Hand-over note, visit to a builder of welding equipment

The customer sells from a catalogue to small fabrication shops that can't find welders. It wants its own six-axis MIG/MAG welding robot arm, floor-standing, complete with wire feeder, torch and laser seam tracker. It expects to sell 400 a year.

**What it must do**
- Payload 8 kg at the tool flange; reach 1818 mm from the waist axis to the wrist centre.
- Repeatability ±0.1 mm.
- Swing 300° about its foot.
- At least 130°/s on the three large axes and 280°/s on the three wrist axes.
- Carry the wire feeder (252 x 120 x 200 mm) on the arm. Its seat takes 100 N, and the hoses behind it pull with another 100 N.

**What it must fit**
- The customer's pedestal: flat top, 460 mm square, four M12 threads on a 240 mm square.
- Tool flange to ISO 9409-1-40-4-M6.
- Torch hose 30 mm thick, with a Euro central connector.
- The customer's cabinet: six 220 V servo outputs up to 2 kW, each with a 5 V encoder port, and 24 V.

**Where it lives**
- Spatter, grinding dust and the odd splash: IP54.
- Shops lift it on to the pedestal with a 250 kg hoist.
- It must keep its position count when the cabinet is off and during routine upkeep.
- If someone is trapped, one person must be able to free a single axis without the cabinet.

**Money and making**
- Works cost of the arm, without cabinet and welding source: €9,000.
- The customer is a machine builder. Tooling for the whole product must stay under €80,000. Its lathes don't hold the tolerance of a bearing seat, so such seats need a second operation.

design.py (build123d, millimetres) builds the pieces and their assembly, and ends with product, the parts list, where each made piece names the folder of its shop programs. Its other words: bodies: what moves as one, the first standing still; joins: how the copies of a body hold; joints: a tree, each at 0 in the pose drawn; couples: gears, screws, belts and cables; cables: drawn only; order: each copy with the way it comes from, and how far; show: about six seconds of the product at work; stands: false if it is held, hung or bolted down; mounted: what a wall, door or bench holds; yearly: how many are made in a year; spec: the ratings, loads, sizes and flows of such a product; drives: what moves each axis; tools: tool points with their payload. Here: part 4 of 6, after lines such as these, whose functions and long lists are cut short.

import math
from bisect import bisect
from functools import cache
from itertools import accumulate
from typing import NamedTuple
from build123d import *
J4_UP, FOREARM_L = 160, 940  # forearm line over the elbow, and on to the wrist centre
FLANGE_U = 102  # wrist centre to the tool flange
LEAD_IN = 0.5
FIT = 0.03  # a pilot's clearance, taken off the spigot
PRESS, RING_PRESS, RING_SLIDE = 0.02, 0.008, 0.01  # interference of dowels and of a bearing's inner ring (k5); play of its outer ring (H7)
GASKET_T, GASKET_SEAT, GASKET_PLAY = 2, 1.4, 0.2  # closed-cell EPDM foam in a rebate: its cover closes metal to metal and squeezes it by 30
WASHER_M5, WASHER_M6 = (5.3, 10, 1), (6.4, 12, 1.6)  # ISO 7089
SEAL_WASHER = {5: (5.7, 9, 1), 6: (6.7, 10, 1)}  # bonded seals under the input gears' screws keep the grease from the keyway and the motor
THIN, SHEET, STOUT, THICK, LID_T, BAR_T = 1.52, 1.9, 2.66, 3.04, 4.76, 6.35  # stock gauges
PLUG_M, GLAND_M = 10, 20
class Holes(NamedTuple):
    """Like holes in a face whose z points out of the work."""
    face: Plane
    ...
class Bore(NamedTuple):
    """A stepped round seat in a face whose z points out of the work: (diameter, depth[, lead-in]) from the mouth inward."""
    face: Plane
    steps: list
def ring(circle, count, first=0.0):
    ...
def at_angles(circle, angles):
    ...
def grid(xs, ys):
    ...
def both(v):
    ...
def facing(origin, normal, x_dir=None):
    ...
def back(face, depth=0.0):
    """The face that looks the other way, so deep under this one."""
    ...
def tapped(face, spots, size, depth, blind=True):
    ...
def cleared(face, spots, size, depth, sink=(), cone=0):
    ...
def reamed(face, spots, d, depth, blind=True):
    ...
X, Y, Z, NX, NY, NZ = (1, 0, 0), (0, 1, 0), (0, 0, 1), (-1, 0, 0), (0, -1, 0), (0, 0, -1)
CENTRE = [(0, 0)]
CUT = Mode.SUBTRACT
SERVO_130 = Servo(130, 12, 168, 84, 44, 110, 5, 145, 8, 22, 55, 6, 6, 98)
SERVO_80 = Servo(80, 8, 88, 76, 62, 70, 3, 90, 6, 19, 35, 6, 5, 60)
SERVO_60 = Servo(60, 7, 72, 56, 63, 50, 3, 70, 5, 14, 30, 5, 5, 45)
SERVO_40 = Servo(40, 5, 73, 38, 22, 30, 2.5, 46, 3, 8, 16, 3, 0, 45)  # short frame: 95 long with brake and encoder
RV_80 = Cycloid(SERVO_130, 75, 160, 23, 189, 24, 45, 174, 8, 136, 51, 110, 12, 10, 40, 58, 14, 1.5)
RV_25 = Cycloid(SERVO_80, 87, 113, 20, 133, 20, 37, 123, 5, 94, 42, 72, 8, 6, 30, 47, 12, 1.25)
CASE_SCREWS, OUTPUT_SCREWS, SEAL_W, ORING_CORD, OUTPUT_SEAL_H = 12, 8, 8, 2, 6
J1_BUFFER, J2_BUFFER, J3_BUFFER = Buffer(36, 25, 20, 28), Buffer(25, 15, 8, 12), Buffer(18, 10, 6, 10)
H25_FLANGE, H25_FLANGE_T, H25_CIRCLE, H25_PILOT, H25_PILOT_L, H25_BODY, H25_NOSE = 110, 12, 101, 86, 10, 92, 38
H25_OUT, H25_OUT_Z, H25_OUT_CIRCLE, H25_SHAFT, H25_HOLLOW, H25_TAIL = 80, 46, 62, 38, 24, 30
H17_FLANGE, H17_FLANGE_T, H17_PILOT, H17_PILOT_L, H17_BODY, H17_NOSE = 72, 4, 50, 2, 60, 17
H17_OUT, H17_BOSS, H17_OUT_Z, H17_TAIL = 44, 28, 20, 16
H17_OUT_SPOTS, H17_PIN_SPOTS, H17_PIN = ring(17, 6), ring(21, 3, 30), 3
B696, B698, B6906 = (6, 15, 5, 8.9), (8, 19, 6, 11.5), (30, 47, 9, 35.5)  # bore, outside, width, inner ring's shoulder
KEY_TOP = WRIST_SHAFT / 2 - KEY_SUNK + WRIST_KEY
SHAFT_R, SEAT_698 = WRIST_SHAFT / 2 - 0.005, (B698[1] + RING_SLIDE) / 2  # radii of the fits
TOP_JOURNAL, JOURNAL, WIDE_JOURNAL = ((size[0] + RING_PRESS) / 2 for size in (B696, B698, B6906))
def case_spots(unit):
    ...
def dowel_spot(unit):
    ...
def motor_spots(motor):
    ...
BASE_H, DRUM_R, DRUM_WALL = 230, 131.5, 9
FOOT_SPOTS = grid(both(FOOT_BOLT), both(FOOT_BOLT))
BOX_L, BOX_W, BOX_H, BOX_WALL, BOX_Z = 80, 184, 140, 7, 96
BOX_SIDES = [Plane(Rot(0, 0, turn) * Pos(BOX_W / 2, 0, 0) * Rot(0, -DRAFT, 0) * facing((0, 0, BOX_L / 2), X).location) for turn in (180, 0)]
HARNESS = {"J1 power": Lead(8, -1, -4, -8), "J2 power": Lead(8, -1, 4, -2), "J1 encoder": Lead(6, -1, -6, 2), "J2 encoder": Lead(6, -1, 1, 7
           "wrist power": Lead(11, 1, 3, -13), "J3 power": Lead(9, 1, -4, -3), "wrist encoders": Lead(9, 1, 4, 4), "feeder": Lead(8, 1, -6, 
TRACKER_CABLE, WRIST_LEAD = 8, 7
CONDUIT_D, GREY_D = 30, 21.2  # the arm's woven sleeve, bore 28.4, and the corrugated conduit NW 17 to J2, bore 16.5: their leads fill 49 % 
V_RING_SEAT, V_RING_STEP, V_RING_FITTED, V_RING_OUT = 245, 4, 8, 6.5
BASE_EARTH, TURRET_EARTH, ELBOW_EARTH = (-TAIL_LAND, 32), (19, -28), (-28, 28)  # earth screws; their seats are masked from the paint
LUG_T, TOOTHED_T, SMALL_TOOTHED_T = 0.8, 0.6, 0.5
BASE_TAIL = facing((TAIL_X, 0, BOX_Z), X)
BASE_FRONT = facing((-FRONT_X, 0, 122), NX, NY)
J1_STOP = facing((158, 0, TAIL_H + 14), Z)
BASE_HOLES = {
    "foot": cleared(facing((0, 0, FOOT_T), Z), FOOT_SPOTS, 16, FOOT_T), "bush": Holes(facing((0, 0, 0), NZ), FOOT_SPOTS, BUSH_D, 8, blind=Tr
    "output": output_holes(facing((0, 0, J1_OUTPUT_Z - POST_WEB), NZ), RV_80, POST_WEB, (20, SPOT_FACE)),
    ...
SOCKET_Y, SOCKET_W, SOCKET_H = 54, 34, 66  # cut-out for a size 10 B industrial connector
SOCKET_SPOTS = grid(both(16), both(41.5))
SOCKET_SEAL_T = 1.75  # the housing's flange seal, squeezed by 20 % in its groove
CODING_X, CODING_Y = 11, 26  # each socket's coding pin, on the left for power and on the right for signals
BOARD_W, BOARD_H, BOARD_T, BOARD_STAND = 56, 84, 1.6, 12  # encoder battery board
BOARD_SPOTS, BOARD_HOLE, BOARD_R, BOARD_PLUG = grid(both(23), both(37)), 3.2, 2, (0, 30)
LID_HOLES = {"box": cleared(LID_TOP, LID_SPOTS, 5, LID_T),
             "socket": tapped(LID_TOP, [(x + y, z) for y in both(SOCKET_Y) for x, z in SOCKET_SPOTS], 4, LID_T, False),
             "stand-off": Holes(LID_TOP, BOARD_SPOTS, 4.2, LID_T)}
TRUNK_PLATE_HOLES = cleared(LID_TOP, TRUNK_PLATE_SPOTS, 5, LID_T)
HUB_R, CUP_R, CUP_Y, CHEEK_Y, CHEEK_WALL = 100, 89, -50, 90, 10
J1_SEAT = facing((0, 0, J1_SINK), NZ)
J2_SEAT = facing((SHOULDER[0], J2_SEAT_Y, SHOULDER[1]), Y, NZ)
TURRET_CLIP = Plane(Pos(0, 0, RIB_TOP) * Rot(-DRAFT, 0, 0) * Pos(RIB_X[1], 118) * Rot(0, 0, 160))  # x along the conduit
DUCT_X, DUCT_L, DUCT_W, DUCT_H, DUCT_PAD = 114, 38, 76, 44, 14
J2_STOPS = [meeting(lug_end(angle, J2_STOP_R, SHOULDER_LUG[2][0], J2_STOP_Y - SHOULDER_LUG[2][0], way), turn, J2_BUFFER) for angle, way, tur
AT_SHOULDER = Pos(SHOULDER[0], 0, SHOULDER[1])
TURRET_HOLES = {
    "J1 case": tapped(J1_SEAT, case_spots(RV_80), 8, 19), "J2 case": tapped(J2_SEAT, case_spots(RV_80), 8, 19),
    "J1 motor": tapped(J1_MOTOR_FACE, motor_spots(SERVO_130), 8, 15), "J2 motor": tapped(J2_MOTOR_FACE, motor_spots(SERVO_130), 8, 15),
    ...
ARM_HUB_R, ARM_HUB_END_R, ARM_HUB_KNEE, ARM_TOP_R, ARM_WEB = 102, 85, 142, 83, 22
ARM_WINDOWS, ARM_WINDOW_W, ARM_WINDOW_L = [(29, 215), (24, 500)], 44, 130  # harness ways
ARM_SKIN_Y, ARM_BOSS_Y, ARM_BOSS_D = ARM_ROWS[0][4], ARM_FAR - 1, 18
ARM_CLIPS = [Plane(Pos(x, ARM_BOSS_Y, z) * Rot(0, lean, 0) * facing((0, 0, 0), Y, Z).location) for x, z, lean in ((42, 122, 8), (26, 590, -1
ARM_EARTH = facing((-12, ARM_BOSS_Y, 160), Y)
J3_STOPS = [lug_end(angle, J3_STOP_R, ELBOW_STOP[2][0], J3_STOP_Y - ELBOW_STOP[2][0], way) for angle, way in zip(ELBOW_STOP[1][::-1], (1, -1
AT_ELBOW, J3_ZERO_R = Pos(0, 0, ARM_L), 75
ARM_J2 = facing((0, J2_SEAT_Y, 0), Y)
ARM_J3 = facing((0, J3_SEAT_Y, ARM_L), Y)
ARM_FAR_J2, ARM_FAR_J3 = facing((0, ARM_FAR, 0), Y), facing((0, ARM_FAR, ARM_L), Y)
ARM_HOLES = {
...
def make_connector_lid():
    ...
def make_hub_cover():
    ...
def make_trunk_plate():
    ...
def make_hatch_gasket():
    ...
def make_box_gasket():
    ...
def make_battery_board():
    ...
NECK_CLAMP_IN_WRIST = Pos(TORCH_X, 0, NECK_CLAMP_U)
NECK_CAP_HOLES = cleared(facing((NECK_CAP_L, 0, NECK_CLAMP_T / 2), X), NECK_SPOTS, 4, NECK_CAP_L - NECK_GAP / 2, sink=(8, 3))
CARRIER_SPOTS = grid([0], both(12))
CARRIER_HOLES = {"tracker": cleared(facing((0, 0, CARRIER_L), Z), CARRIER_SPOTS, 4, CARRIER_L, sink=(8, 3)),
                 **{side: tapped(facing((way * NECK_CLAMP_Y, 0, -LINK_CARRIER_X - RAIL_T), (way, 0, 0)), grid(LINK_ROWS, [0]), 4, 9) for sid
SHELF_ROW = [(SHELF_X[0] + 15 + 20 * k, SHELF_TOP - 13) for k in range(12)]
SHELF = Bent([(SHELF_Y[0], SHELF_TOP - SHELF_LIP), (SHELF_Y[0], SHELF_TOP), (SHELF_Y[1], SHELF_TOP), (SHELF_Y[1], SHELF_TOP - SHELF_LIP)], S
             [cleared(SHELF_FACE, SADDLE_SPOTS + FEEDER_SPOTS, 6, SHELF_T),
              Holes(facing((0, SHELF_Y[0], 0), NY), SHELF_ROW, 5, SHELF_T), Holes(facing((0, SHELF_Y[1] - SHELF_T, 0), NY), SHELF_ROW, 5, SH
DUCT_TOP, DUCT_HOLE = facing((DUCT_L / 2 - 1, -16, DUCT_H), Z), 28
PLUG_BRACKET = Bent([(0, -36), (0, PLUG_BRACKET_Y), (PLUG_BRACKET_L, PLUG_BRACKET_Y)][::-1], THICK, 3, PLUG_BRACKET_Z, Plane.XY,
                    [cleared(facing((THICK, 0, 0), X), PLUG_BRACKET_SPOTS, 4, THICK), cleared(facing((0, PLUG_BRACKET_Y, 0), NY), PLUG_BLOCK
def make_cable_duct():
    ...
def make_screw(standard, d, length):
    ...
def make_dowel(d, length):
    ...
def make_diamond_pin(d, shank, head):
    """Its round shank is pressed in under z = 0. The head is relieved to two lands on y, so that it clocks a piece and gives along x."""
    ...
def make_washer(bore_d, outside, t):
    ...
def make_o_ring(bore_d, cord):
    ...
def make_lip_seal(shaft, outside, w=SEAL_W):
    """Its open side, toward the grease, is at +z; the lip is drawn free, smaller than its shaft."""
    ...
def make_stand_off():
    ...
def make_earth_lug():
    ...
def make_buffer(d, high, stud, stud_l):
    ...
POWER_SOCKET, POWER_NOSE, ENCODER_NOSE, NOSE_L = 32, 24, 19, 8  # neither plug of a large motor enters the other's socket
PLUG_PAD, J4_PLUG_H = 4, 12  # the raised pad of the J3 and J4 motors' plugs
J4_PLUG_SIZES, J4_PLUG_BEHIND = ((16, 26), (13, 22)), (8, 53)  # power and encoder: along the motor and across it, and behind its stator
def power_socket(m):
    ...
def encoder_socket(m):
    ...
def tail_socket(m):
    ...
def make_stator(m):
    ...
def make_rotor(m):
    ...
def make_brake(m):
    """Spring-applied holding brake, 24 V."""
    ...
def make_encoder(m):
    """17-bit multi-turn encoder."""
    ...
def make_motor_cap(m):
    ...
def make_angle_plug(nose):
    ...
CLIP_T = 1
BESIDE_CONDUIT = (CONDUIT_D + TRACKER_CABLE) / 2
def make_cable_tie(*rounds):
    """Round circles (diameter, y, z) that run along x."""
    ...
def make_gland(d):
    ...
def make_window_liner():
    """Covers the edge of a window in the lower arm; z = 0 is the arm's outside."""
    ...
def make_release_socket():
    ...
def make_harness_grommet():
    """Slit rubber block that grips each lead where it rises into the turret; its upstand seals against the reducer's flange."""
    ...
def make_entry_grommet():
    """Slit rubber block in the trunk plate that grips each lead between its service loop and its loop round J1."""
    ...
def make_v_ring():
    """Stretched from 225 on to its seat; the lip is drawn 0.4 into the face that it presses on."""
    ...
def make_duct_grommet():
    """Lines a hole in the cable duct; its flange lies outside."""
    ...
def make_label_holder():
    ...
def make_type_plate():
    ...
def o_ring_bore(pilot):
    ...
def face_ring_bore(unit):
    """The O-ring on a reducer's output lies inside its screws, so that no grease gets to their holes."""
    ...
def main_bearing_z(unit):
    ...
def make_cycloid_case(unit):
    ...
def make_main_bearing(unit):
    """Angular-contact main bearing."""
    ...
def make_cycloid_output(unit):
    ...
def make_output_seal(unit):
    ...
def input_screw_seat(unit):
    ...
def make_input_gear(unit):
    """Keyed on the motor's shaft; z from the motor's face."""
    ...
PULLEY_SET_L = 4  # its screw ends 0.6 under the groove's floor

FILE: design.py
@cache
def make_mitre_gear():
    """Module 1; the cones' apex is the origin, the hub lies toward +z, and a tooth stands on +x."""
    r, lean, toe = MITRE_TEETH / 2, math.sqrt(0.5), 0.68
    heel = lambda h, w=0.0: Vector(r + h * lean, w, r - h * lean)
    gap = [heel(1.3, -1.55), heel(0.5, -1.1), heel(0, -0.88), heel(-0.6, -0.66), heel(-1.25, -0.5)]
    gap += [Vector(p.X, -p.Y, p.Z) for p in gap[::-1]]
    cutter = Solid.make_loft([Wire.make_polygon([p * f for p in gap]) for f in (toe - 0.1, 1.08)], ruled=True)
    section = [heel(-1.9) * toe, heel(1) * toe, heel(1), heel(-2.2)]
    with BuildPart() as gear:
        revolve(Plane.XZ * figure([(JOURNAL + 0.006, section[0].Z), *((p.X, p.Z) for p in section), (8, heel(-2.2).Z), (8, MITRE_L - 0.5), (5.5, MITRE_L - 0.5), (5.5, MITRE_L), (JOURNAL + 0.006, MITRE_L)]), Axis.Z)
        add([cutter.rotate(Axis.Z, 360 * (k + 0.5) / MITRE_TEETH) for k in range(MITRE_TEETH)], mode=CUT)
        drill(reamed(facing((8, 0, MITRE_SET), X), CENTRE, MITRE_PIN, 16, False))
    return gear.part


# ---------------------------------------------------------------- bought: connectors
HOOD_L, CABINET_CABLES = 112, (20, 14)


def socket_seal_outline(play=0.0):
    """A band round the connector's cut-out, inside its screws."""
    outer, inner = (oblong(*both(SOCKET_W / 2 + out), *both(SOCKET_H / 2 + out), 3 + out) for out in (3 + play, 1 - play))
    return outer - inner


def make_socket_seal():
    return plate(socket_seal_outline(), SOCKET_SEAL_T)


def make_connector_socket(side):
    """Size 10 B bulkhead housing with its two locking levers and, on one side, its coding pin; z out of the lid, y up."""
    with BuildPart() as housing:
        extrude(oblong(*both(21.5), *both(46.5), 4), 4)
        extrude(oblong(*both(21.5), *both(36), 5), 28)
        extrude(oblong(*both(SOCKET_W / 2 - 1), *both(SOCKET_H / 2 - 2), 3), -16)
        extrude(disc(4, side * CODING_X, CODING_Y), 40)
        for way in both(1):
            lever = figure([(12, way * 8, 4), (22, way * 20, 5), (34, way * 14, 3), (44, way * 8, 4), (48, way * 26, 5), (38, way * 46, 3), (26, way * 40, 5), (10, way * 24, 6)])
            add([slab(lever, x, x + 2, facing((0, 0, 0), NX, Z)) for x in (-23.5, 21.5)])
            add(rod(6, *both(24.5), facing((0, way * 24, 21), X)))
            add(slab(oblong(*both(23.5), way * 36, way * 37.8), 30, 39))
        extrude(socket_seal_outline(0.3), GASKET_SEAT, dir=Z, mode=CUT)
        drill(cleared(facing((0, 0, 4), Z), SOCKET_SPOTS, 4, 4))
    return housing.part


def make_connector_hood(side, d):
    with BuildPart() as hood:
        extrude(Plane.YZ * figure([(-36, 28), (36, 28), (36, 56, 20), (18, 98, 4), (-18, 98, 4), (-36, 56, 20)]), 21, both=True)
        add(slab(slot(46, 62, 0, 3), *both(22), facing((0, 0, 0), NX, Z)))  # a rib on each side, between the levers
        add([slab(figure(ring(36, 6)), 98, 106), rod(28, 106, HOOD_L + 8)])
        add(rod(d - 2 * PRESS, HOOD_L - 6, HOOD_L + 8), mode=CUT)
        extrude(disc(4.4, side * CODING_X, CODING_Y), 41, mode=CUT)
    return hood.part


def make_cable_tail(d):
    """The first stretch of a cable to the cabinet."""
    with BuildPart() as tail:
        add(pipe(d, [(0, HOOD_L - 6), (0, HOOD_L + 85, 70), (-BOX_Z - 8, HOOD_L + 92)], Plane.YZ))
    return tail.part


JUNCTION_T, JUNCTION_PLUG_L = 30, 18
JUNCTION_PLUGS = {  # the socket's face on the elbow junction, the lead's diameter, and the angle between the two keys, which no other plug has
    "Wrist encoder plug": (facing((18, 45, -JUNCTION_T), NZ), HARNESS["wrist encoders"].d, 80), "Wrist power plug": (facing((38, 45, -JUNCTION_T), NZ), HARNESS["wrist power"].d, 100),
    "J5 lead plug": (facing((57, 45, -JUNCTION_T), NZ), WRIST_LEAD, 120), "J6 lead plug": (facing((75, 45, -JUNCTION_T), NZ), WRIST_LEAD, 140),
    "J4 power plug": (facing((28, 28, -10), NY), 7, 160), "J4 encoder plug": (facing((46, 28, -22), NY), 6, 60)}


def plug_nose(d, keys, play=0.0):
    return disc(d + 2 + play).fuse(*(Rot(0, 0, turn) * oblong(0, (d + 4 + play) / 2, *both((1.5 + play) / 2)) for turn in (0, keys)))


def make_junction_plug(name):
    """Round keyed plug with its locking ring: z out of its socket, as its lead leaves."""
    _, d, keys = JUNCTION_PLUGS[name]
    with BuildPart() as plug:
        revolve(Plane.XZ * figure([(0, 0), (d / 2 + 3, 0), (d / 2 + 3, 10, 1), (d / 2 + 2, 10), (d / 2 + 1, JUNCTION_PLUG_L), (0, JUNCTION_PLUG_L)]), Axis.Z)
        add(slab(plug_nose(d, keys), 0.5 - NOSE_L, 0))
    return plug.part


def make_elbow_junction():
    """Distributor for the three wrist motors, with a keyed socket for each lead; origin on the plug bracket's inner face."""
    with BuildPart() as block:
        extrude(oblong(8, 60, 28, 62, 2), -JUNCTION_T)
        extrude(Plane.XY.offset(-4) * oblong(56, 84, 30, 60, 2), 4 - JUNCTION_T)
        add([slab(plug_nose(d, keys, 0.2), -NOSE_L, 0, face) for face, d, keys in JUNCTION_PLUGS.values()], mode=CUT)
        drill(tapped(facing((0, 0, 0), Z), PLUG_BLOCK_SPOTS, 3, 9))
    return block.part


# ---------------------------------------------------------------- bought: wire feeder (the elbow's frame)
FEEDER_TOP = FEEDER_Z + FEEDER_H
EURO_THREAD, FITTING_L = 33, 8
LOUVRE_L, LOUVRE_R, COVER_EDGE, SEAM = 74, 7.5, 3.5, 0.5
FLOW_PORTS, RETURN_PORTS = ([facing((x, -44, FEEDER_Z + z), way) for x, way in zip(FEEDER_X, (NX, X))] for z in (50, 17))
FEEDER_CAP_AT = (-26, -20, 24)  # from the socket
GAS_PORT = facing((FEEDER_X[1], -20, FEEDER_Z + 128), X)
FEEDER_HOLES = [tapped(facing((0, 0, FEEDER_Z), NZ), FEEDER_SPOTS, 6, 9, False), *(tapped(port, CENTRE, PLUG_M, 9, False) for port in (*FLOW_PORTS, *RETURN_PORTS, GAS_PORT))]


@cache
def louvre():
    """A pressed hood with round ends; its mouth looks down along y."""
    with BuildPart() as hood:
        revolve(figure([(-LOUVRE_L / 2, 0), (LOUVRE_L / 2, 0), (LOUVRE_L / 2, LOUVRE_R, LOUVRE_R - 1), (-LOUVRE_L / 2, LOUVRE_R, LOUVRE_R - 1)]), Axis.X, 90)
    return Pos(0, 0, -1) * hood.part


def make_feeder_case():
    x0, x1 = FEEDER_X
    with BuildPart() as case:
        extrude(Plane.YZ.offset(x0) * oblong(*both(FEEDER_Y), FEEDER_Z, FEEDER_TOP, 5), x1 - x0)
        extrude(Plane.YZ.offset(x0 + 2) * oblong(*both(FEEDER_Y - 1.5), FEEDER_Z + 1.5, FEEDER_TOP - 1.5, 3.5), x1 - x0 - 4, mode=CUT)
        for x in (x0 + COVER_EDGE, x1 - COVER_EDGE):  # the seams between the cover and the two end panels
            add(slab(oblong(*both(FEEDER_Y + 1), FEEDER_Z + 4, FEEDER_TOP + 1) - oblong(*both(FEEDER_Y - SEAM), FEEDER_Z, FEEDER_TOP - SEAM, 5 - SEAM), x - SEAM, x + SEAM, Plane.YZ), mode=CUT)
        for way in both(1):
            side = facing((0, way * FEEDER_Y, 0), (0, way, 0))
            add(slab(oblong(x0 + COVER_EDGE, x1 - COVER_EDGE, *(-way * (FEEDER_Z + 4 + z) for z in both(SEAM))), -SEAM, 1, side), mode=CUT)
            for x, z in grid((x0 + 73, x0 + 183), [FEEDER_TOP - 34 - 20 * k for k in range(3)]):
                mouth = Plane((x, way * FEEDER_Y, z), x_dir=(-way, 0, 0), z_dir=side.z_dir)
                add(mouth * louvre())
                add(slab(oblong(*both(LOUVRE_L / 2 - 2), -3, 0), -2, 0, mouth), mode=CUT)
            add([Plane(side.origin + Vector(x, 0, z), z_dir=side.z_dir) * pan_head(7) for x, z in grid((x0 + 10, x1 - 10), (FEEDER_Z + 10, FEEDER_TOP - 18))])
        add([rod(EURO_THREAD, -2, 14, facing(TORCH_PORT, NX)), rod(32, -2, 22, facing((x1, 10, FEEDER_Z + 19), X))])
        add([rod(18, -holes.depth, 0, Plane(holes.face.location * Pos(x, y))) for holes in FEEDER_HOLES for x, y in holes.spots])
        drill(*FEEDER_HOLES)
    return case.part


def make_feeder_drive():
    """Motor, worm gearbox and four rolls on their plate."""
    z = TORCH_PORT[2]
    with BuildPart() as drive:
        extrude(Plane.XZ * oblong(FEEDER_X[0] + 2, -20, FEEDER_Z + 1.5, z + 50, 0), 8)
        extrude(Plane.XY.offset(FEEDER_Z + 1.5) * oblong(-156, 8, *both(FEEDER_Y - 6), 4), 3)
        add([rod(40, 0, 22, facing((x, 0, z + dz), Y)) for x, dz in grid((-140, -80), both(20.5))])
        add([slab(oblong(-150, -70, z - 40, z + 40, 8), 8, 52, Plane.XZ), rod(48, -70, 40, facing((0, -33, z + 16), X))])
    return drive.part


def make_feeder_plug():
    """Round plug of the feeder's control cable."""
    return lathe_piece([(0, 0), (11, 0), (11, 4), (13, 4), (13, 14, 1), (9, 14), (7, 22), (0, 22)])


def make_feeder_cap():
    """Ribbed dust cap of the feeder's socket; it hangs by its strap beside the plug."""
    x, y, z = FEEDER_CAP_AT
    with BuildPart() as cap:
        extrude(disc(26) + Rot(0, 0, math.degrees(math.atan2(y, x))) * oblong(0, math.hypot(x, y), -2.5, 2.5) - disc(22), 2)
        add([rod(4, 0, z, Plane((x, y, 0))), spun([(0, z), (9, z), (12, z + 4), (12, z + 26, 1), (0, z + 26)], Plane((x, y, 0)))])
        add([rod(3, z + 6, z + 26, Plane((x + u, y + v, 0))) for u, v in ring(23, 8)])
    return cap.part


def make_feeder_foot():
    with BuildPart() as foot:
        revolve(Plane.XZ * figure([(0, 0), (13, 0), (13, FEEDER_FOOT, 3), (3, FEEDER_FOOT), (3, FEEDER_FOOT + FITTING_L), (0, FEEDER_FOOT + FITTING_L)]), Axis.Z)
        drill(tapped(facing((0, 0, 0), NZ), CENTRE, 6, 10))
    return foot.part


def make_water_coupling():
    return lathe_piece([(0, -FITTING_L), (PLUG_M / 2, -FITTING_L), (PLUG_M / 2, 0), (7, 0), (7, 8), (9.5, 8), (9.5, 26, 2), (6, 26), (6, 32), (0, 32)])


def make_dust_cap():
    """Hangs by its strap, which runs along x, from the nose of a coupling."""
    with BuildPart() as cap:
        extrude(Plane.XY.offset(28) * (disc(17) + oblong(0, 64, -2.5, 2.5) - disc(11.5)), 3, dir=Z)
        add(spun([(0, 14), (5, 14), (5, 22), (7, 22), (7, 31, 1), (0, 31)], Plane((64, 0, 0))))
    return cap.part


def make_gas_nipple():
    return lathe_piece([(0, -FITTING_L), (PLUG_M / 2, -FITTING_L), (PLUG_M / 2, 0), (7, 0), (7, 8), (4, 8), (4, 16), (0, 16)])


HOSE_PLUG_L = 150


def make_hose_plug():
    """Euro central connector of the torch hose."""
    return lathe_piece([(0, 14), (EURO_THREAD / 2, 14), (EURO_THREAD / 2, 3), (26, 3), (26, 50, 2), (23, 52), (23, 110), (20, HOSE_PLUG_L, 2), (0, HOSE_PLUG_L)])


# ---------------------------------------------------------------- bought: collision sensor, torch and tracker
SENSOR_SEAT = SENSOR_U + 13
SENSOR_HOLES = cleared(facing((0, 0, 170), Z), SENSOR_SPOTS, 4, 170 - SENSOR_U, sink=(7.6, 170 - SENSOR_SEAT))
SENSOR_BUTTON = facing((*at_angles(2 * 50, [-38])[0], 152), (*at_angles(2, [-38])[0], 0), Z)


def make_sensor_body():
    with BuildPart() as sensor:
        revolve(Plane.XZ * figure([(0, SENSOR_U), (42, SENSOR_U), (42, 126), (40, 128), (42, 130), (42, 170, 3), (0, 170)]), Axis.Z)
        add(slab(oblong(-18, 15, -11, 11, 5), -9.5, 0, SENSOR_BUTTON))
        add([SENSOR_BUTTON * Pos(-12, y) * pan_head(4.5) for y in both(5)])
        bore(Bore(facing((0, 0, SENSOR_U), NZ), [(SENSOR_PILOT, 3, LEAD_IN)]))
        drill(SENSOR_HOLES, reamed(facing((0, 0, SENSOR_U), NZ), SENSOR_DOWEL, 4, 5))
    return sensor.part


def make_sensor_boot():
    with BuildPart() as boot:
        revolve(Plane.XZ * figure([(0, 170), (35.5, 170), (35.5, 184, 2), (26, 187, 3), (20, 197), (0, 197)]), Axis.Z)
        drill(Holes(facing((0, 0, 197), Z), SENSOR_SPOTS, 7.6, 27))
    return boot.part


def make_sensor_flange():
    with BuildPart() as flange:
        revolve(Plane.XZ * figure([(0, 197), (22, 197), (23, 198), (23, SENSOR_END), (0, SENSOR_END)]), Axis.Z)
        add(slab(figure(ring(43 / math.cos(math.pi / 6), 6)), 197, SENSOR_END), mode=Mode.INTERSECT)
        drill(tapped(facing((0, 0, SENSOR_END), Z), SENSOR_TOOL_SPOTS, 5, 8.5), reamed(facing((0, 0, SENSOR_END), Z), SENSOR_TOOL_DOWELS, 4, 6))
    return flange.part


def make_sensor_button():
    return lathe_piece([(0, 0), (8, 0), (8, 4, 2), (0, 4)])


def make_sensor_plug():
    with BuildPart() as plug:
        add([rod(20, 42, 60, facing((0, 0, 156), NY)), rod(14, 0, 22, facing((0, -52, 156), (0.8, 0, -0.6), Y))])
    return plug.part


def make_hose_sleeve():
    """Split sleeve that guides the hose; its axis is x."""
    shelf = SENSOR_U - SLEEVE_AT[2]
    with BuildPart() as sleeve:
        add(spun([(HOSE_D / 2 + 3, -SLEEVE_L / 2), (SLEEVE_D / 2 + 1, -SLEEVE_L / 2), (SLEEVE_D / 2 - 2, -25), (SLEEVE_D / 2 - 2, 25), (SLEEVE_D / 2 + 1, SLEEVE_L / 2),
                  (HOSE_D / 2 + 6, SLEEVE_L / 2), (HOSE_D / 2 + 3, 20), (HOSE_D / 2 + 3, -20)], Plane.YZ))
        add(slab(oblong(14, 42, 16, 36, 2), shelf, shelf + 10))
        add(rod(HOSE_D + 6, -40, 45, Plane.YZ), mode=CUT)
        add(rod(SLEEVE_D, -6, -4, Plane.YZ) - rod(SLEEVE_D - 6, -6, -4, Plane.YZ), mode=CUT)
        add(slab(slot(-34, 34, 0, 13), SLEEVE_D / 2 - 3, SLEEVE_D / 2 + 1, Plane.XZ))
        add([Plane.XZ * Pos(x, 0, SLEEVE_D / 2 + 1) * pan_head(9) for x in both(24)])
        drill(tapped(facing((0, 0, shelf), NZ), [(x, -y) for x, y in SLEEVE_SPOTS], 4, 10, False))
    return sleeve.part


TORCH_TOP, TORCH_THREAD, TORCH_NUT = 183, 30, (335, 365)


def make_torch_collar():
    return lathe_piece([(0, TORCH_TOP), (23, TORCH_TOP, 1), (23, 200), (0, 200)])


def make_torch_handle():
    return lathe_piece([(0, 200), (23.5, 200), (23.5, 266), (23, 270), (22.5, 294, 2), (0, 294)])


def make_torch_body():
    return lathe_piece([(0, 294), (TORCH_THREAD / 2, 294), (TORCH_THREAD / 2, 350), (0, 350)])


def make_torch_jacket():
    """Moulded on the body where the clamp grips it; it keeps the welding voltage from clamp, key and robot."""
    r = (TORCH_D - FIT) / 2
    with BuildPart() as jacket:
        revolve(Plane.XZ * figure([(TORCH_THREAD / 2, 294), (r + 1.5, 294), (r + 1.5, TORCH_CLAMP_U), (r, TORCH_CLAMP_U), (r, TORCH_NUT[0]), (TORCH_THREAD / 2, TORCH_NUT[0])]), Axis.Z)
        add(slab(oblong(-r, TORCH_KEY_IN + 0.5 - r, *both((TORCH_KEY + FIT) / 2)), TORCH_CLAMP_U + 8, TORCH_NUT[0]), mode=CUT)
    return jacket.part


def make_neck_nut():
    a, b = TORCH_NUT
    return lathe_piece([(TORCH_THREAD / 2, a), (20, a), (23, a + 6), (23, b - 2), (21, b), (11, b), (11, b + 7), (0, b + 7), (0, 350), (TORCH_THREAD / 2, 350)])


def make_neck_insulator():
    return lathe_piece([(0, TORCH_NUT[1] + 7), (10, TORCH_NUT[1] + 7), (10, NECK_CLAMP_U), (0, NECK_CLAMP_U)])


NOZZLE = Pos(0, 0, NECK_KNEE) * Rot(0, -NECK_BEND, 0)


def make_torch_neck():
    end = (NOZZLE * Pos(0, 0, 36)).position
    with BuildPart() as neck:
        add(pipe(NECK_D, [(0, NECK_CLAMP_U), (0, NECK_KNEE, NECK_R), (end.X, end.Z)], Plane.XZ))
        add(spun([(0, 34), (12.5, 34), (12.5, 52), (13.5, 53), (13.5, 58), (0, 58)], Plane(NOZZLE)))
    return neck.part


def make_gas_nozzle():
    """With the contact tip inside."""
    return lathe_piece([(0, 58), (12.5, 58), (12.5, 88), (11.5, 90), (10.5, NOZZLE_TIP), (8.5, NOZZLE_TIP), (9.5, 72), (4, 72), (4, NOZZLE_TIP - 8), (2, NOZZLE_TIP - 2), (0, NOZZLE_TIP - 2)])


TRACKER_PLUG = (16, -6)


def make_tracker_case():
    low, high = TRACKER_Z
    with BuildPart() as case:
        extrude(Plane.XY.offset(low) * oblong(0, TRACKER_L, *both(TRACKER_Y), 2), high - low)
        add([rod(3.6, *both(TRACKER_Y + 0.5), Plane.XZ.shift_origin((x, 0, z))) for x, z in [*grid((4, TRACKER_L - 4), (low + 4, high - 4)), (TRACKER_L - 4, -8)]])
        drill(tapped(facing((0, 0, low), NZ), SHIELD_SPOTS, 3, 7))
    return case.part


def make_tracker_rail():
    low, high = TRACKER_Z
    with BuildPart() as rail:
        extrude(Plane.XY.offset(low - 8) * oblong(-RAIL_T, 0, *both(TRACKER_Y)), high - low + 8)
        extrude(Plane.XY.offset(low - SHIELD_DROP - 12) * oblong(-1.5, -0.2, *both(9)), SHIELD_DROP + 5)
        add([slab(oblong(-RAIL_T, 1 - RAIL_T, y - 2, y + 2), low + 6, high - 6) for y in both(10)], mode=CUT)
        drill(tapped(facing((-RAIL_T, 0, 0), NX), CARRIER_SPOTS, 4, RAIL_T, False))
    return rail.part


def make_tracker_fittings():
    """Socket for the cable, and three push-in fittings for air and water."""
    top = TRACKER_Z[1]
    with BuildPart() as fittings:
        extrude(Plane.XY.offset(top) * oblong(6, TRACKER_L - 2, -14, 2, 2), 1)
        add(rod(15, top, top + 22, Plane((*TRACKER_PLUG, 0))))
        add([spun([(0, top), (3.5, top), (3.5, top + 11), (4.5, top + 11), (4.5, top + 14), (0, top + 14)], Plane((x, -8, 0))) for x in (31, 42, 53)])
    return fittings.part


def make_tracker_plug():
    top = TRACKER_Z[1] + 22
    return lathe_piece([(0, top), (8, top), (8, top + 18), (6.5, top + 20), (6, top + 42), (0, top + 42)])


# ---------------------------------------------------------------- where the drives and fittings sit
def on(frame, plane):
    return frame * plane.location


def over(frame, holes, lift=0.0):
    """Where screws sit in a pattern of holes; lift is what lies under their heads."""
    return [frame * holes.face.location * Pos(x, y, lift - (holes.sink[1] if holes.sink else 0)) for x, y in holes.spots]


def at_spots(frame, spots, z=0.0):
    return [frame * Pos(x, y, z) for x, y in spots]


FLIP = Rot(180, 0, 0)
TO_J4_MOTOR = Vector(0, *J4_MOTOR_SPOT).normalized()
J1_CASE, J2_CASE, J3_CASE, J4_CASE = on(TURRET, J1_SEAT), on(TURRET, J2_SEAT), on(ELBOW, J3_SEAT), on(ELBOW, J4_SEAT)
J5_CASE, J6_CASE = on(FORK, back(FORK_FAR)), on(WRIST, J6_SEAT)
J1_OUTPUT, J2_OUTPUT, J3_OUTPUT = J1_CASE, on(ARM, ARM_J2), on(ARM, ARM_J3)
J4_OUTPUT, J5_OUTPUT = FOREARM * Pos(0, 0, -J4_SEAT_X), on(WRIST, facing((0, FORK_Y, 0), NY))
J1_MOTOR, J2_MOTOR, J3_MOTOR = J1_CASE * Pos(0, 0, -RV_80.stand), J2_CASE * Pos(0, 0, -RV_80.stand), J3_CASE * Pos(0, 0, -RV_25.stand)
J4_PLATE = on(ELBOW, CASE_FACE)
J4_SLIDE = J4_PLATE * Pos(*J4_MOTOR_SPOT, J4_PLATE_T)
J4_MOTOR_AT = (CASE_REAR + J4_PLATE_T + BAR_T, J4_MOTOR_SPOT[0], J4_UP + J4_MOTOR_SPOT[1])
J4_MOTOR, J4_ROTOR = on(ELBOW, facing(J4_MOTOR_AT, NX, NY)), on(ELBOW, facing(J4_MOTOR_AT, NX, TO_J4_MOTOR))
J4_SHAFT = on(ELBOW, facing(CASE_FACE.origin, NX, TO_J4_MOTOR))
GUIDE = J4_PLATE * Pos(0, 0, J4_PLATE_T) * FLIP
J4_GENERATOR = J4_SHAFT * Pos(0, 0, CASE_REAR - J4_SEAT_X)
J5_MOTOR, J6_MOTOR = on(FORK, FORK_FAR) * Pos(J5_MOTOR_X, 0), on(FORK, FORK_NEAR) * Pos(J6_MOTOR_X, 0)
TRUNNION = on(WRIST, facing((0, 0, 0), NY))
CROSS = TRUNNION * Rot(0, 0, 180 / MITRE_TEETH)
PULLEYS = [J5_MOTOR * Pos(0, 0, PULLEY_Y - FORK_Y), on(FORK, FORK_FAR) * Pos(0, 0, PULLEY_Y - FORK_Y), J6_MOTOR * Pos(0, 0, PULLEY_Y - FORK_Y), CROSS * Pos(0, 0, PULLEY_Y)]
BELT_Z = Pos(0, 0, PULLEY_Y - FORK_Y + (PULLEY_W - BELT_W) / 2)
COVERS = [on(FORK, FORK_NEAR), on(FORK, FORK_FAR)]
FLANGE = J6_CASE * Pos(0, 0, H17_OUT_Z)
ADAPTER = WRIST * Pos(0, 0, FLANGE_U)
BRACKET = WRIST * Pos(0, 0, SENSOR_END)
TORCH = WRIST * Pos(TORCH_X, 0, 0)
TORCH_CLAMP, NECK_CLAMP = TORCH * Pos(0, 0, TORCH_CLAMP_U), WRIST * NECK_CLAMP_IN_WRIST
CARRIER = on(TRACKER, facing((-RAIL_T, 0, 0), NX, NY))
LINKS = [on(TRACKER, facing((0, way * NECK_CLAMP_Y, 0), (0, way, 0))) for way in both(1)]
SLEEVE = WRIST * SLEEVE_IN_WRIST
BOX = on(BASE, BASE_TAIL)
LID = BOX * Pos(0, 0, BOX_L)
SOCKETS = at_spots(LID, grid(both(SOCKET_Y), [0]), LID_T)
BOARD = LID * Pos(0, 0, LID_T - BOARD_STAND) * FLIP
TRACKER_GLAND, RELEASE_SOCKET = over(BOX, BOX_HOLES["fittings"])
BOX_GASKETS = [on(BOX, rim.offset(-GASKET_SEAT)) for rim in BOX_RIMS]
COVER_GASKETS = [on(cover, facing((0, 0, GASKET_SEAT), NZ)) for cover in COVERS]
ZERO_PLUG = over(FORK, FORK_HOLES["zero"])[0]
DUCT_AT = TURRET * Pos(DUCT_X, 0, DUCT_PAD)
BRACKET_AT = ELBOW * Pos(CASE_REAR + J4_PLATE_T, 0, J4_UP)
JUNCTION = on(BRACKET_AT, facing((0, PLUG_BRACKET_Y + THICK, 0), NY))
EARTHS = [BOX * Pos(BASE_EARTH) * Rot(0, 0, -90), DUCT_AT * Pos(TURRET_EARTH), J4_PLATE * Pos(*ELBOW_EARTH, J4_PLATE_T) * Rot(0, 0, -90), on(ARM, ARM_EARTH) * Rot(0, 0, -160)]
CLIPS = [on(ELBOW, CLIP_FACE), on(ELBOW, BARREL_CLIP), on(TURRET, TURRET_CLIP), *(on(ARM, face) for face in ARM_CLIPS)]
LINERS = [on(ARM, facing((x, ARM_SKIN_Y, z), Y)) for x, z in ARM_WINDOWS]
SHOULDER_BUFFERS, ELBOW_BUFFERS = [on(TURRET * AT_SHOULDER, seat) for seat in J2_STOPS], [on(ARM * AT_ELBOW, seat) for seat in J3_STOPS]
GREY_TIE, HARNESS_TIE = TURRET * Pos(-33, -124, 38), TURRET * Pos(-106, 254, 14) * Rot(0, 0, -25) * Rot(0, -140, 0)  # x along the conduit
LEAD_GROMMET, FOREARM_GROMMET = J4_PLATE * Pos(0, 0, J4_PLATE_T + GUIDE_COLLAR_T), FOREARM * Pos(0, 0, TUBE_Z[1] + 4)
GUIDE_APART, FOREARM_APART = 8, 20  # the wrist's two leads in these grommets
LIP_SCREWS = at_spots(on(ELBOW, SHELF.holes[1].face), SHELF_ROW[::2])
TIE_PLATES = [LIP_SCREWS[k] * Pos(0, 0, -SHELF_T - THIN) for k in (1, 3)]
LIP_NUTS = [place * Pos(0, 0, -SHELF_T - THIN * (k in (1, 3))) * FLIP for k, place in enumerate(LIP_SCREWS)]
RIGGER_AT = ELBOW * Pos(0, RIGGER_Y, SADDLE_Z)
CROSSBAR = RIGGER_AT * Pos(CROSSBAR_X, 0, 0)
DUST_CAPS = [on(ELBOW, FLOW_PORTS[0]) * Rot(0, 0, 118), on(ELBOW, RETURN_PORTS[0]) * Rot(0, 0, 90)]


def flat_plug_place(motor, m, behind):
    return on(motor, facing((m.frame / 2 + PLUG_PAD, 0, -m.body - behind), X, Z))

POWER_PLUGS = [on(motor, power_socket(SERVO_130)) * Rot(0, 0, turn) for motor, turn in ((J1_MOTOR, 0), (J2_MOTOR, 115))]
ENCODER_PLUGS = [on(motor, encoder_socket(SERVO_130)) * Rot(0, 0, turn) for motor, turn in ((J1_MOTOR, 0), (J2_MOTOR, 80))]
J3_PLUG, J4_PLUGS = flat_plug_place(J3_MOTOR, SERVO_80, 24), [flat_plug_place(J4_MOTOR, SERVO_60, behind) for behind in J4_PLUG_BEHIND]
TAIL_PLUGS = [on(motor, tail_socket(SERVO_40)) for motor in (J5_MOTOR, J6_MOTOR)]
CYCLOID_CASES = ((J1_CASE, J1_OUTPUT, J1_MOTOR, RV_80), (J2_CASE, J2_OUTPUT, J2_MOTOR, RV_80), (J3_CASE, J3_OUTPUT, J3_MOTOR, RV_25))
PILOT_RINGS = [case * Pos(0, 0, -8) for case, _, _, _ in CYCLOID_CASES]
FACE_RINGS = [output * Pos(0, 0, unit.out_z - 0.8) for _, output, _, unit in CYCLOID_CASES]
LIP_SEALS = [motor * Pos(0, 0, unit.motor.pilot_h + 2) for _, _, motor, unit in CYCLOID_CASES]
OUTPUT_SEALS = [case * Pos(0, 0, unit.nose) * FLIP for case, _, _, unit in CYCLOID_CASES]
SHAFT_BEARINGS, TOP_BEARING = [TRUNNION * Pos(0, 0, z) for z in (TRUNNION_IN, FORK_Y - B698[2])], WRIST * Pos(0, 0, TOP_BEARING_Z)
WIDE_BEARINGS = [J4_PLATE, TRUNNION * Pos(0, 0, IDLE_Z)]
PLUG_L = 8
GREASE_PLUGS = [*over(BASE, BASE_HOLES["drain"], -1.5), *over(TURRET, TURRET_HOLES["J1 grease"], -1), *over(TURRET, TURRET_HOLES["J2 grease"], -1),
                *over(ARM, ARM_HOLES["J2 drain"], PLUG_L - ARM_WEB), *over(ARM, ARM_HOLES["J3 drain"], PLUG_L - ARM_WEB),
                *over(ELBOW, ELBOW_HOLES["J3 grease"], -2), *over(WRIST, BODY_HOLES["grease"], -1)]
GREASE_PLUGS = [place * Pos(0, 0, -PLUG_L) * FLIP if k in (3, 4) else place for k, place in enumerate(GREASE_PLUGS)]


def motor_screws(motor, m):
    return [motor * Pos(x, y, -m.flange) * FLIP for x, y in motor_spots(m)]


def input_screw(motor, unit):
    size, seat = unit.motor.end_screw, input_screw_seat(unit)
    return "ISO4762", size, seat - unit.motor.shaft_l + 12, [motor * Pos(0, 0, seat + SEAL_WASHER[size][2])]


def seal_washers(unit, *motors):
    return each([motor * Pos(0, 0, input_screw_seat(unit)) for motor in motors], make_washer(*SEAL_WASHER[unit.motor.end_screw]))


def set_screw(frame, r, z, length, turn=0):
    """A set screw whose tip bears on a flat, key or shaft r from the axis."""
    return frame * Rot(0, 0, turn) * facing((r + length, 0, z), X).location


def clocking(frame, spot, z=0.0, head=1):
    """A diamond pin in the joint at z, with its x on the line to the pilot or round dowel that it works with; head is 1 if that points along the frame's z."""
    return frame * Pos(*spot, z) * Rot(0, 0, math.degrees(math.atan2(spot[1], spot[0]))) * Rot(90 - 90 * head, 0, 0)


CAP, SUNK, GRUB = "ISO4762", "ISO10642", "ISO4026"
# Screws of the joints and drives are of class 12.9; those whose heads bear on aluminium, and the foot bolts, are of class 8.8 and are tightened as such.
# All are set with medium thread lock, but for those on toothed washers, which bite into the metal for the earth.
SCREWS = {  # standard, size, length, places
    "Foot bolt": (CAP, 16, 35, over(BASE, BASE_HOLES["foot"], 3)),
    "J1 case screw": (CAP, 8, 40, at_spots(J1_CASE, case_spots(RV_80), RV_80.flange_t)),
    "J2 case screw": (CAP, 8, 40, at_spots(J2_CASE, case_spots(RV_80), RV_80.flange_t)),
    "J3 case screw": (CAP, 5, 30, at_spots(J3_CASE, case_spots(RV_25), RV_25.flange_t)),
    "J4 case screw": (CAP, 4, 20, over(ELBOW, ELBOW_HOLES["J4 case"], H25_FLANGE_T)),
    "J5 case screw": (CAP, 3, 12, over(FORK, FORK_HOLES["J5 case"], H17_FLANGE_T)),
    "J6 case screw": (CAP, 3, 10, over(WRIST, BODY_HOLES["J6 case"], H17_FLANGE_T)),
    "J1 output screw": (CAP, 12, 40, over(BASE, BASE_HOLES["output"])),
    "J2 output screw": (CAP, 12, 40, over(ARM, ARM_HOLES["J2"])),
    "J3 output screw": (CAP, 8, 35, over(ARM, ARM_HOLES["J3"])),
    "J4 output screw": (CAP, 5, 20, over(FOREARM, DRUM_HOLES["output"])),
    "J5 output screw": (CAP, 4, 14, at_spots(J5_OUTPUT, H17_OUT_SPOTS, H17_OUT_Z + J5_WEB + SHEET)),
    "J6 output screw": (CAP, 4, 10, over(FLANGE, FLANGE_HOLES["output"])),
    "J1 motor screw": (CAP, 8, 25, motor_screws(J1_MOTOR, SERVO_130)),
    "J2 motor screw": (CAP, 8, 25, motor_screws(J2_MOTOR, SERVO_130)),
    "J3 motor screw": (CAP, 6, 20, motor_screws(J3_MOTOR, SERVO_80)),
    "J4 motor screw": (CAP, 5, 12, motor_screws(J4_MOTOR, SERVO_60)),
    "Slide screw": (CAP, 5, 16, over(J4_PLATE, J4_PLATE_HOLES["slide"], BAR_T + WASHER_M5[2])),
    "J5 motor screw": (CAP, 3, 8, at_spots(J5_MOTOR, motor_spots(SERVO_40), THICK)),
    "J6 motor screw": (CAP, 3, 8, at_spots(J6_MOTOR, motor_spots(SERVO_40), THICK)),
    "J1 gear screw": input_screw(J1_MOTOR, RV_80), "J2 gear screw": input_screw(J2_MOTOR, RV_80), "J3 gear screw": input_screw(J3_MOTOR, RV_25),
    "Small pulley screw": (CAP, 5, 12, [J4_ROTOR * Pos(0, 0, SMALL_PULLEY_SEAT + 2)]),
    "Large pulley screw": (CAP, 4, 12, over(J4_SHAFT, LARGE_PULLEY_HOLES)),
    "J4 set screw": (GRUB, 5, 6, [set_screw(J4_SHAFT, H25_SHAFT / 2 - 1.01, J4_SHAFT_STOP + 9, 6, turn) for turn in (0, 90)]),
    "Pulley set screw": (GRUB, 3, PULLEY_SET_L, [set_screw(place, KEY_TOP, PULLEY_W / 2, PULLEY_SET_L) for place in PULLEYS]),
    "Shaft set screw": (GRUB, 3, 4, [set_screw(WRIST, SHAFT_R, J6_SHAFT_SET_HOLE.face.origin.Z, 4, 180)]),
    "Hatch screw": (CAP, 5, 10, over(BASE, BASE_HOLES["hatch"], THICK)),
    "Box screw": (CAP, 5, 40, over(BOX, BOX_HOLES["base"])),
    "Lid screw": (CAP, 5, 12, over(LID, LID_HOLES["box"])),
    "Earth screw": (CAP, 5, 10, [place * Pos(0, 0, LUG_T + TOOTHED_T) for place in EARTHS]),
    "Socket screw": (CAP, 4, 8, over(LID, LID_HOLES["socket"], 4)),
    "Board screw": (CAP, 3, 6, at_spots(BOARD, BOARD_SPOTS, BOARD_T)),
    "Trunk screw": (CAP, 5, 12, over(BOX, TRUNK_PLATE_HOLES)),
    "Duct screw": (CAP, 5, 8, over(TURRET, TURRET_HOLES["duct"], SHEET + TOOTHED_T)),
    "Hub screw": (CAP, 4, 10, over(ARM, ARM_HOLES["J2 cover"], THICK) + over(ARM, ARM_HOLES["J3 cover"], THICK)),
    "Plate screw": (CAP, 5, 25, over(J4_PLATE, J4_PLATE_HOLES["case"])),
    "Guide screw": (CAP, 3, 8, over(GUIDE, GUIDE_HOLES)),
    "Bracket screw": (CAP, 4, 10, over(J4_PLATE, J4_PLATE_HOLES["bracket"], THICK + SMALL_TOOTHED_T)),
    "Clip screw": (CAP, 5, 8, [place * Pos(0, 0, 2 * CLIP_T) for place in CLIPS]),
    "Block screw": (CAP, 3, 10, over(BRACKET_AT, PLUG_BRACKET.holes[1])),
    "Tube screw": (CAP, 6, 25, over(FOREARM, TUBE_HOLES["drum"], WASHER_M6[2])),
    "Fork screw": (CAP, 5, 20, over(FORK, FORK_HOLES["tube"], WRIST_FLANGE_T)),
    "Trunnion screw": (CAP, 3, 8, over(TRUNNION, TRUNNION_HOLES)),
    "Retainer screw": (CAP, 3, 8, over(FORK, FORK_HOLES["retainer"], SHEET)),
    "Cap screw": (CAP, 3, 8, over(WRIST, BODY_HOLES["cap"], THICK)),
    "J5 mount screw": (CAP, 3, 8, over(FORK, FORK_HOLES["J5 mount"], THICK)),
    "J6 mount screw": (CAP, 3, 8, over(FORK, FORK_HOLES["J6 mount"], THICK)),
    "Near cover screw": (CAP, 3, 12, over(COVERS[0], COVER_HOLES)),
    "Far cover screw": (CAP, 3, 12, over(COVERS[1], COVER_HOLES)),
    "Adapter screw": (CAP, 6, 20, over(ADAPTER, ADAPTER_HOLES["flange"], WASHER_M6[2])),
    "Sensor screw": (CAP, 4, 25, over(WRIST, SENSOR_HOLES)),
    "Sleeve screw": (CAP, 4, 12, [place * FLIP for place in at_spots(WRIST, SLEEVE_BOLTS, SENSOR_U - THICK)]),
    "Torch bracket screw": (SUNK, 5, 16, over(BRACKET, BRACKET_HOLES["sensor"])),
    "Torch clamp screw": (SUNK, 5, 16, over(BRACKET, BRACKET_HOLES["clamp"])),
    "Pinch screw": (CAP, 6, 30, over(TORCH_CLAMP, TORCH_CLAMP_HOLES["pinch"])),
    "Neck screw": (CAP, 4, 20, over(NECK_CLAMP, NECK_CAP_HOLES)),
    "Carrier screw": (CAP, 4, 16, over(CARRIER, CARRIER_HOLES["tracker"])),
    "Near link screw": (CAP, 4, 10, at_spots(LINKS[0], grid((LINK_CARRIER_X, LINK_NECK_X), LINK_ROWS), THICK)),
    "Far link screw": (CAP, 4, 10, at_spots(LINKS[1], grid((LINK_CARRIER_X, LINK_NECK_X), LINK_ROWS), THICK)),
    "Shield screw": (CAP, 3, 6, [place * FLIP for place in at_spots(TRACKER, SHIELD_SPOTS, TRACKER_Z[0] - THIN)]),
    "Shelf screw": (CAP, 6, 14, at_spots(ELBOW, SADDLE_SPOTS, SHELF_TOP)),
    "Lip screw": (CAP, 4, 10, LIP_SCREWS),
    "Feeder screw": (CAP, 6, 10, [place * FLIP for place in at_spots(ELBOW, FEEDER_SPOTS, SADDLE_Z)]),
    "Outrigger screw": (CAP, 6, 14, over(J4_PLATE, J4_PLATE_HOLES["outrigger"], BAR_T)),
    "Crossbar screw": (CAP, 5, 12, at_spots(CROSSBAR, CROSSBAR_SPOTS, BAR_T)),
    "Hoop screw": (CAP, 5, 8, at_spots(CROSSBAR, HOOP_SPOTS, BAR_T + STOUT)),
}
DOWELS = {  # diameter, length, places
    "Plate dowel": (4, 16, at_spots(J4_PLATE, CASE_DOWELS[:1], -8)),
    "J5 dowel": (H17_PIN, 10, at_spots(J5_OUTPUT, H17_PIN_SPOTS, H17_OUT_Z - 4)),
    "J6 dowel": (H17_PIN, 8, at_spots(J6_CASE, H17_PIN_SPOTS, H17_OUT_Z - 4)),
    "Mitre pin": (MITRE_PIN, 14, [on(frame, facing((-7, 0, MITRE_SET), X)) for frame in (CROSS, WRIST)]),
    "Bracket dowel": (4, 12, at_spots(BRACKET, SENSOR_TOOL_DOWELS[:1], -5)),
    "Torch key": (TORCH_KEY, 24, [on(TORCH_CLAMP, facing((TORCH_KEY_IN - TORCH_D / 2, 0, TORCH_CLAMP_T / 2), NX))]),
}
# Where a pilot or a round dowel places a piece, a diamond pin clocks it
DIAMOND_PINS = {  # diameter, length of shank and of head, places
    "Large dowel": (RV_80.dowel, 10, 10, [clocking(place, *dowel_spot(RV_80), RV_80.out_z, -1) for place in (J1_OUTPUT, J2_OUTPUT)]),
    "Elbow dowel": (RV_25.dowel, 7, 8, [clocking(J3_OUTPUT, *dowel_spot(RV_25), RV_25.out_z, -1)]),
    "Plate diamond pin": (4, 7, 5, [clocking(J4_PLATE, CASE_DOWELS[1])]),
    "Forearm dowel": (5, 6, 5, [clocking(FOREARM, (circle / 2, 0), z, head) for circle, z, head in ((H25_OUT_CIRCLE, J4_OUTPUT_Z, -1), (TUBE_CIRCLE, DRUM_Z[1], 1), (WRIST_CIRCLE, TUBE_Z[1], -1))]),
    "Tool dowel": (6, 7, 7, [clocking(ADAPTER, *FLANGE_DOWEL, head=-1)]),
    "Sensor dowel": (4, 7, 7, [clocking(ADAPTER, *SENSOR_DOWEL, ADAPTER_T)]),
    "Bracket diamond pin": (4, 7, 5, [clocking(BRACKET, SENSOR_TOOL_DOWELS[1], head=-1)]),
}


def screws(name):
    standard, d, length, places = SCREWS[name]
    return [place * make_screw(standard, d, length) for place in places]


def dowels(name):
    d, length, places = DOWELS[name]
    return [place * make_dowel(d, length) for place in places]


def diamond_pins(name):
    *sizes, places = DIAMOND_PINS[name]
    return each(places, make_diamond_pin(*sizes))


def junction_plug(name):
    return on(JUNCTION, JUNCTION_PLUGS[name][0]) * make_junction_plug(name)


def each(places, piece):
    return [place * piece for place in places]


if __name__ == "__main__":
    assembly = Compound(children=[
        Pos(0, 0, 0) * make_adapter_plate(),  # Adapter plate-1
        *each(at_spots(Pos(0, 0, 0), FOOT_SPOTS), make_foot_bush()),  # Foot bush
        BASE * make_base(),  # Base-1
        BASE * Pos(0, 0, BASE_H - V_RING_STEP) * make_v_ring(),  # Waist seal-1
        on(BASE, BASE_FRONT.offset(-GASKET_SEAT)) * make_hatch_gasket(),  # Hatch gasket-1
        on(BASE, BASE_FRONT) * make_hatch(),  # Hatch-1
        *each([place * Pos(0, 0, TOOTHED_T) for place in EARTHS], make_earth_lug()),  # Earth lug
        *each(EARTHS + over(TURRET, TURRET_HOLES["duct"], SHEET), make_washer(5.3, 10, TOOTHED_T)),  # Toothed washer
        *each(over(J4_PLATE, J4_PLATE_HOLES["bracket"], THICK), make_washer(4.3, 8, SMALL_TOOTHED_T)),  # Small toothed washer
        BOX * make_connector_box(),  # Connector box-1
        on(BOX, BOX_SIDES[0]) * Pos(-14, 0) * make_type_plate(),  # Type plate-1
        BOX * make_trunk_plate(),  # Trunk plate-1
        BOX * make_entry_grommet(),  # Entry grommet-1
        *each(BOX_GASKETS, make_box_gasket()),  # Box gasket
        TRACKER_GLAND * make_gland(TRACKER_CABLE),  # Tracker gland-1
        RELEASE_SOCKET * make_release_socket(),  # Brake release socket-1
        LID * make_connector_lid(),  # Connector lid-1
        BOARD * make_battery_board(),  # Battery board-1
        *each(at_spots(BOARD, BOARD_SPOTS, -BOARD_STAND), make_stand_off()),  # Stand-off
        *each(SOCKETS, make_socket_seal()),  # Socket seal
        SOCKETS[0] * make_connector_socket(-1),  # Connector socket-1
        SOCKETS[0] * make_connector_hood(-1, CABINET_CABLES[0]),  # Connector hood-1
        SOCKETS[1] * make_connector_socket(1),  # Encoder socket-1
        SOCKETS[1] * make_connector_hood(1, CABINET_CABLES[1]),  # Encoder hood-1
        SOCKETS[0] * make_cable_tail(CABINET_CABLES[0]),  # Power cable-1
        SOCKETS[1] * make_cable_tail(CABINET_CABLES[1]),  # Encoder cable-1
        on(BASE, J1_STOP) * make_buffer(*J1_BUFFER),  # Waist buffer-1
        *each(over(BASE, BASE_HOLES["foot"]), make_washer(17, 30, 3)),  # Foot washer
        TURRET * make_turret(),  # Turret-1
        on(TURRET, facing((-17, -CHEEK_Y, 120), NY)) * make_label_holder(),  # Label holder-1
        TURRET * make_harness_grommet(),  # Harness grommet-1
        *each(SHOULDER_BUFFERS, make_buffer(*J2_BUFFER)),  # Shoulder buffer

        GREY_TIE * make_cable_tie((GREY_D, 0, 0)),  # Conduit tie-1
        HARNESS_TIE * make_cable_tie((CONDUIT_D, 0, 0), (TRACKER_CABLE, 0, BESIDE_CONDUIT)),  # Harness tie-1
        DUCT_AT * make_cable_duct(),  # Cable duct-1
        on(DUCT_AT, DUCT_TOP) * make_duct_grommet(),  # Duct grommet-1
        *each((J1_CASE, J2_CASE), make_cycloid_case(RV_80)),  # RV80 case
        *each((J1_OUTPUT, J2_OUTPUT), make_cycloid_output(RV_80)),  # RV80 output
        *each([case * Pos(0, 0, z) for case in (J1_CASE, J2_CASE) for z in main_bearing_z(RV_80)], make_main_bearing(RV_80)),  # RV80 main bearing
        *each(OUTPUT_SEALS[:2], make_output_seal(RV_80)),  # RV80 seal
        *each((J1_MOTOR, J2_MOTOR), make_input_gear(RV_80)),  # RV80 input gear
        *seal_washers(RV_80, J1_MOTOR, J2_MOTOR),  # RV80 seal washer
        *each(LIP_SEALS[:2], make_lip_seal(RV_80.hub, RV_80.seal)),  # Large lip seal
        *each(PILOT_RINGS[:2], make_o_ring(o_ring_bore(RV_80.pilot), ORING_CORD)),  # RV80 pilot ring
        *each(FACE_RINGS[:2], make_o_ring(face_ring_bore(RV_80), ORING_CORD)),  # RV80 face ring
        *each((J1_MOTOR, J2_MOTOR), make_stator(SERVO_130)),  # Servo 130 stator
        *each((J1_MOTOR, J2_MOTOR), make_rotor(SERVO_130)),  # Servo 130 rotor
        *each((J1_MOTOR, J2_MOTOR), make_brake(SERVO_130)),  # Servo 130 brake
        *each((J1_MOTOR, J2_MOTOR), make_encoder(SERVO_130)),  # Servo 130 encoder
        *each((J1_MOTOR, J2_MOTOR), make_motor_cap(SERVO_130)),  # Servo 130 cap
        *each(POWER_PLUGS, make_angle_plug(POWER_NOSE)),  # Angle plug
        *each(ENCODER_PLUGS, make_angle_plug(ENCODER_NOSE)),  # Encoder plug
        ARM * make_lower_arm(),  # Lower arm-1
        *each((on(ARM, ARM_FAR_J2), on(ARM, ARM_FAR_J3)), make_hub_cover()),  # Hub cover
        *each(LINERS, make_window_liner()),  # Window liner
        *each(ELBOW_BUFFERS, make_buffer(*J3_BUFFER)),  # Elbow buffer
        ELBOW * make_elbow_housing(),  # Elbow housing-1
        J3_CASE * make_cycloid_case(RV_25),  # RV25 case-1
        J3_OUTPUT * make_cycloid_output(RV_25),  # RV25 output-1
        *each([J3_CASE * Pos(0, 0, z) for z in main_bearing_z(RV_25)], make_main_bearing(RV_25)),  # RV25 main bearing
        OUTPUT_SEALS[2] * make_output_seal(RV_25),  # RV25 seal-1
        J3_MOTOR * make_input_gear(RV_25),  # RV25 input gear-1
        *seal_washers(RV_25, J3_MOTOR),  # RV25 seal washer
        LIP_SEALS[2] * make_lip_seal(RV_25.hub, RV_25.seal),  # Small lip seal-1
        PILOT_RINGS[2] * make_o_ring(o_ring_bore(RV_25.pilot), ORING_CORD),  # RV25 pilot ring-1
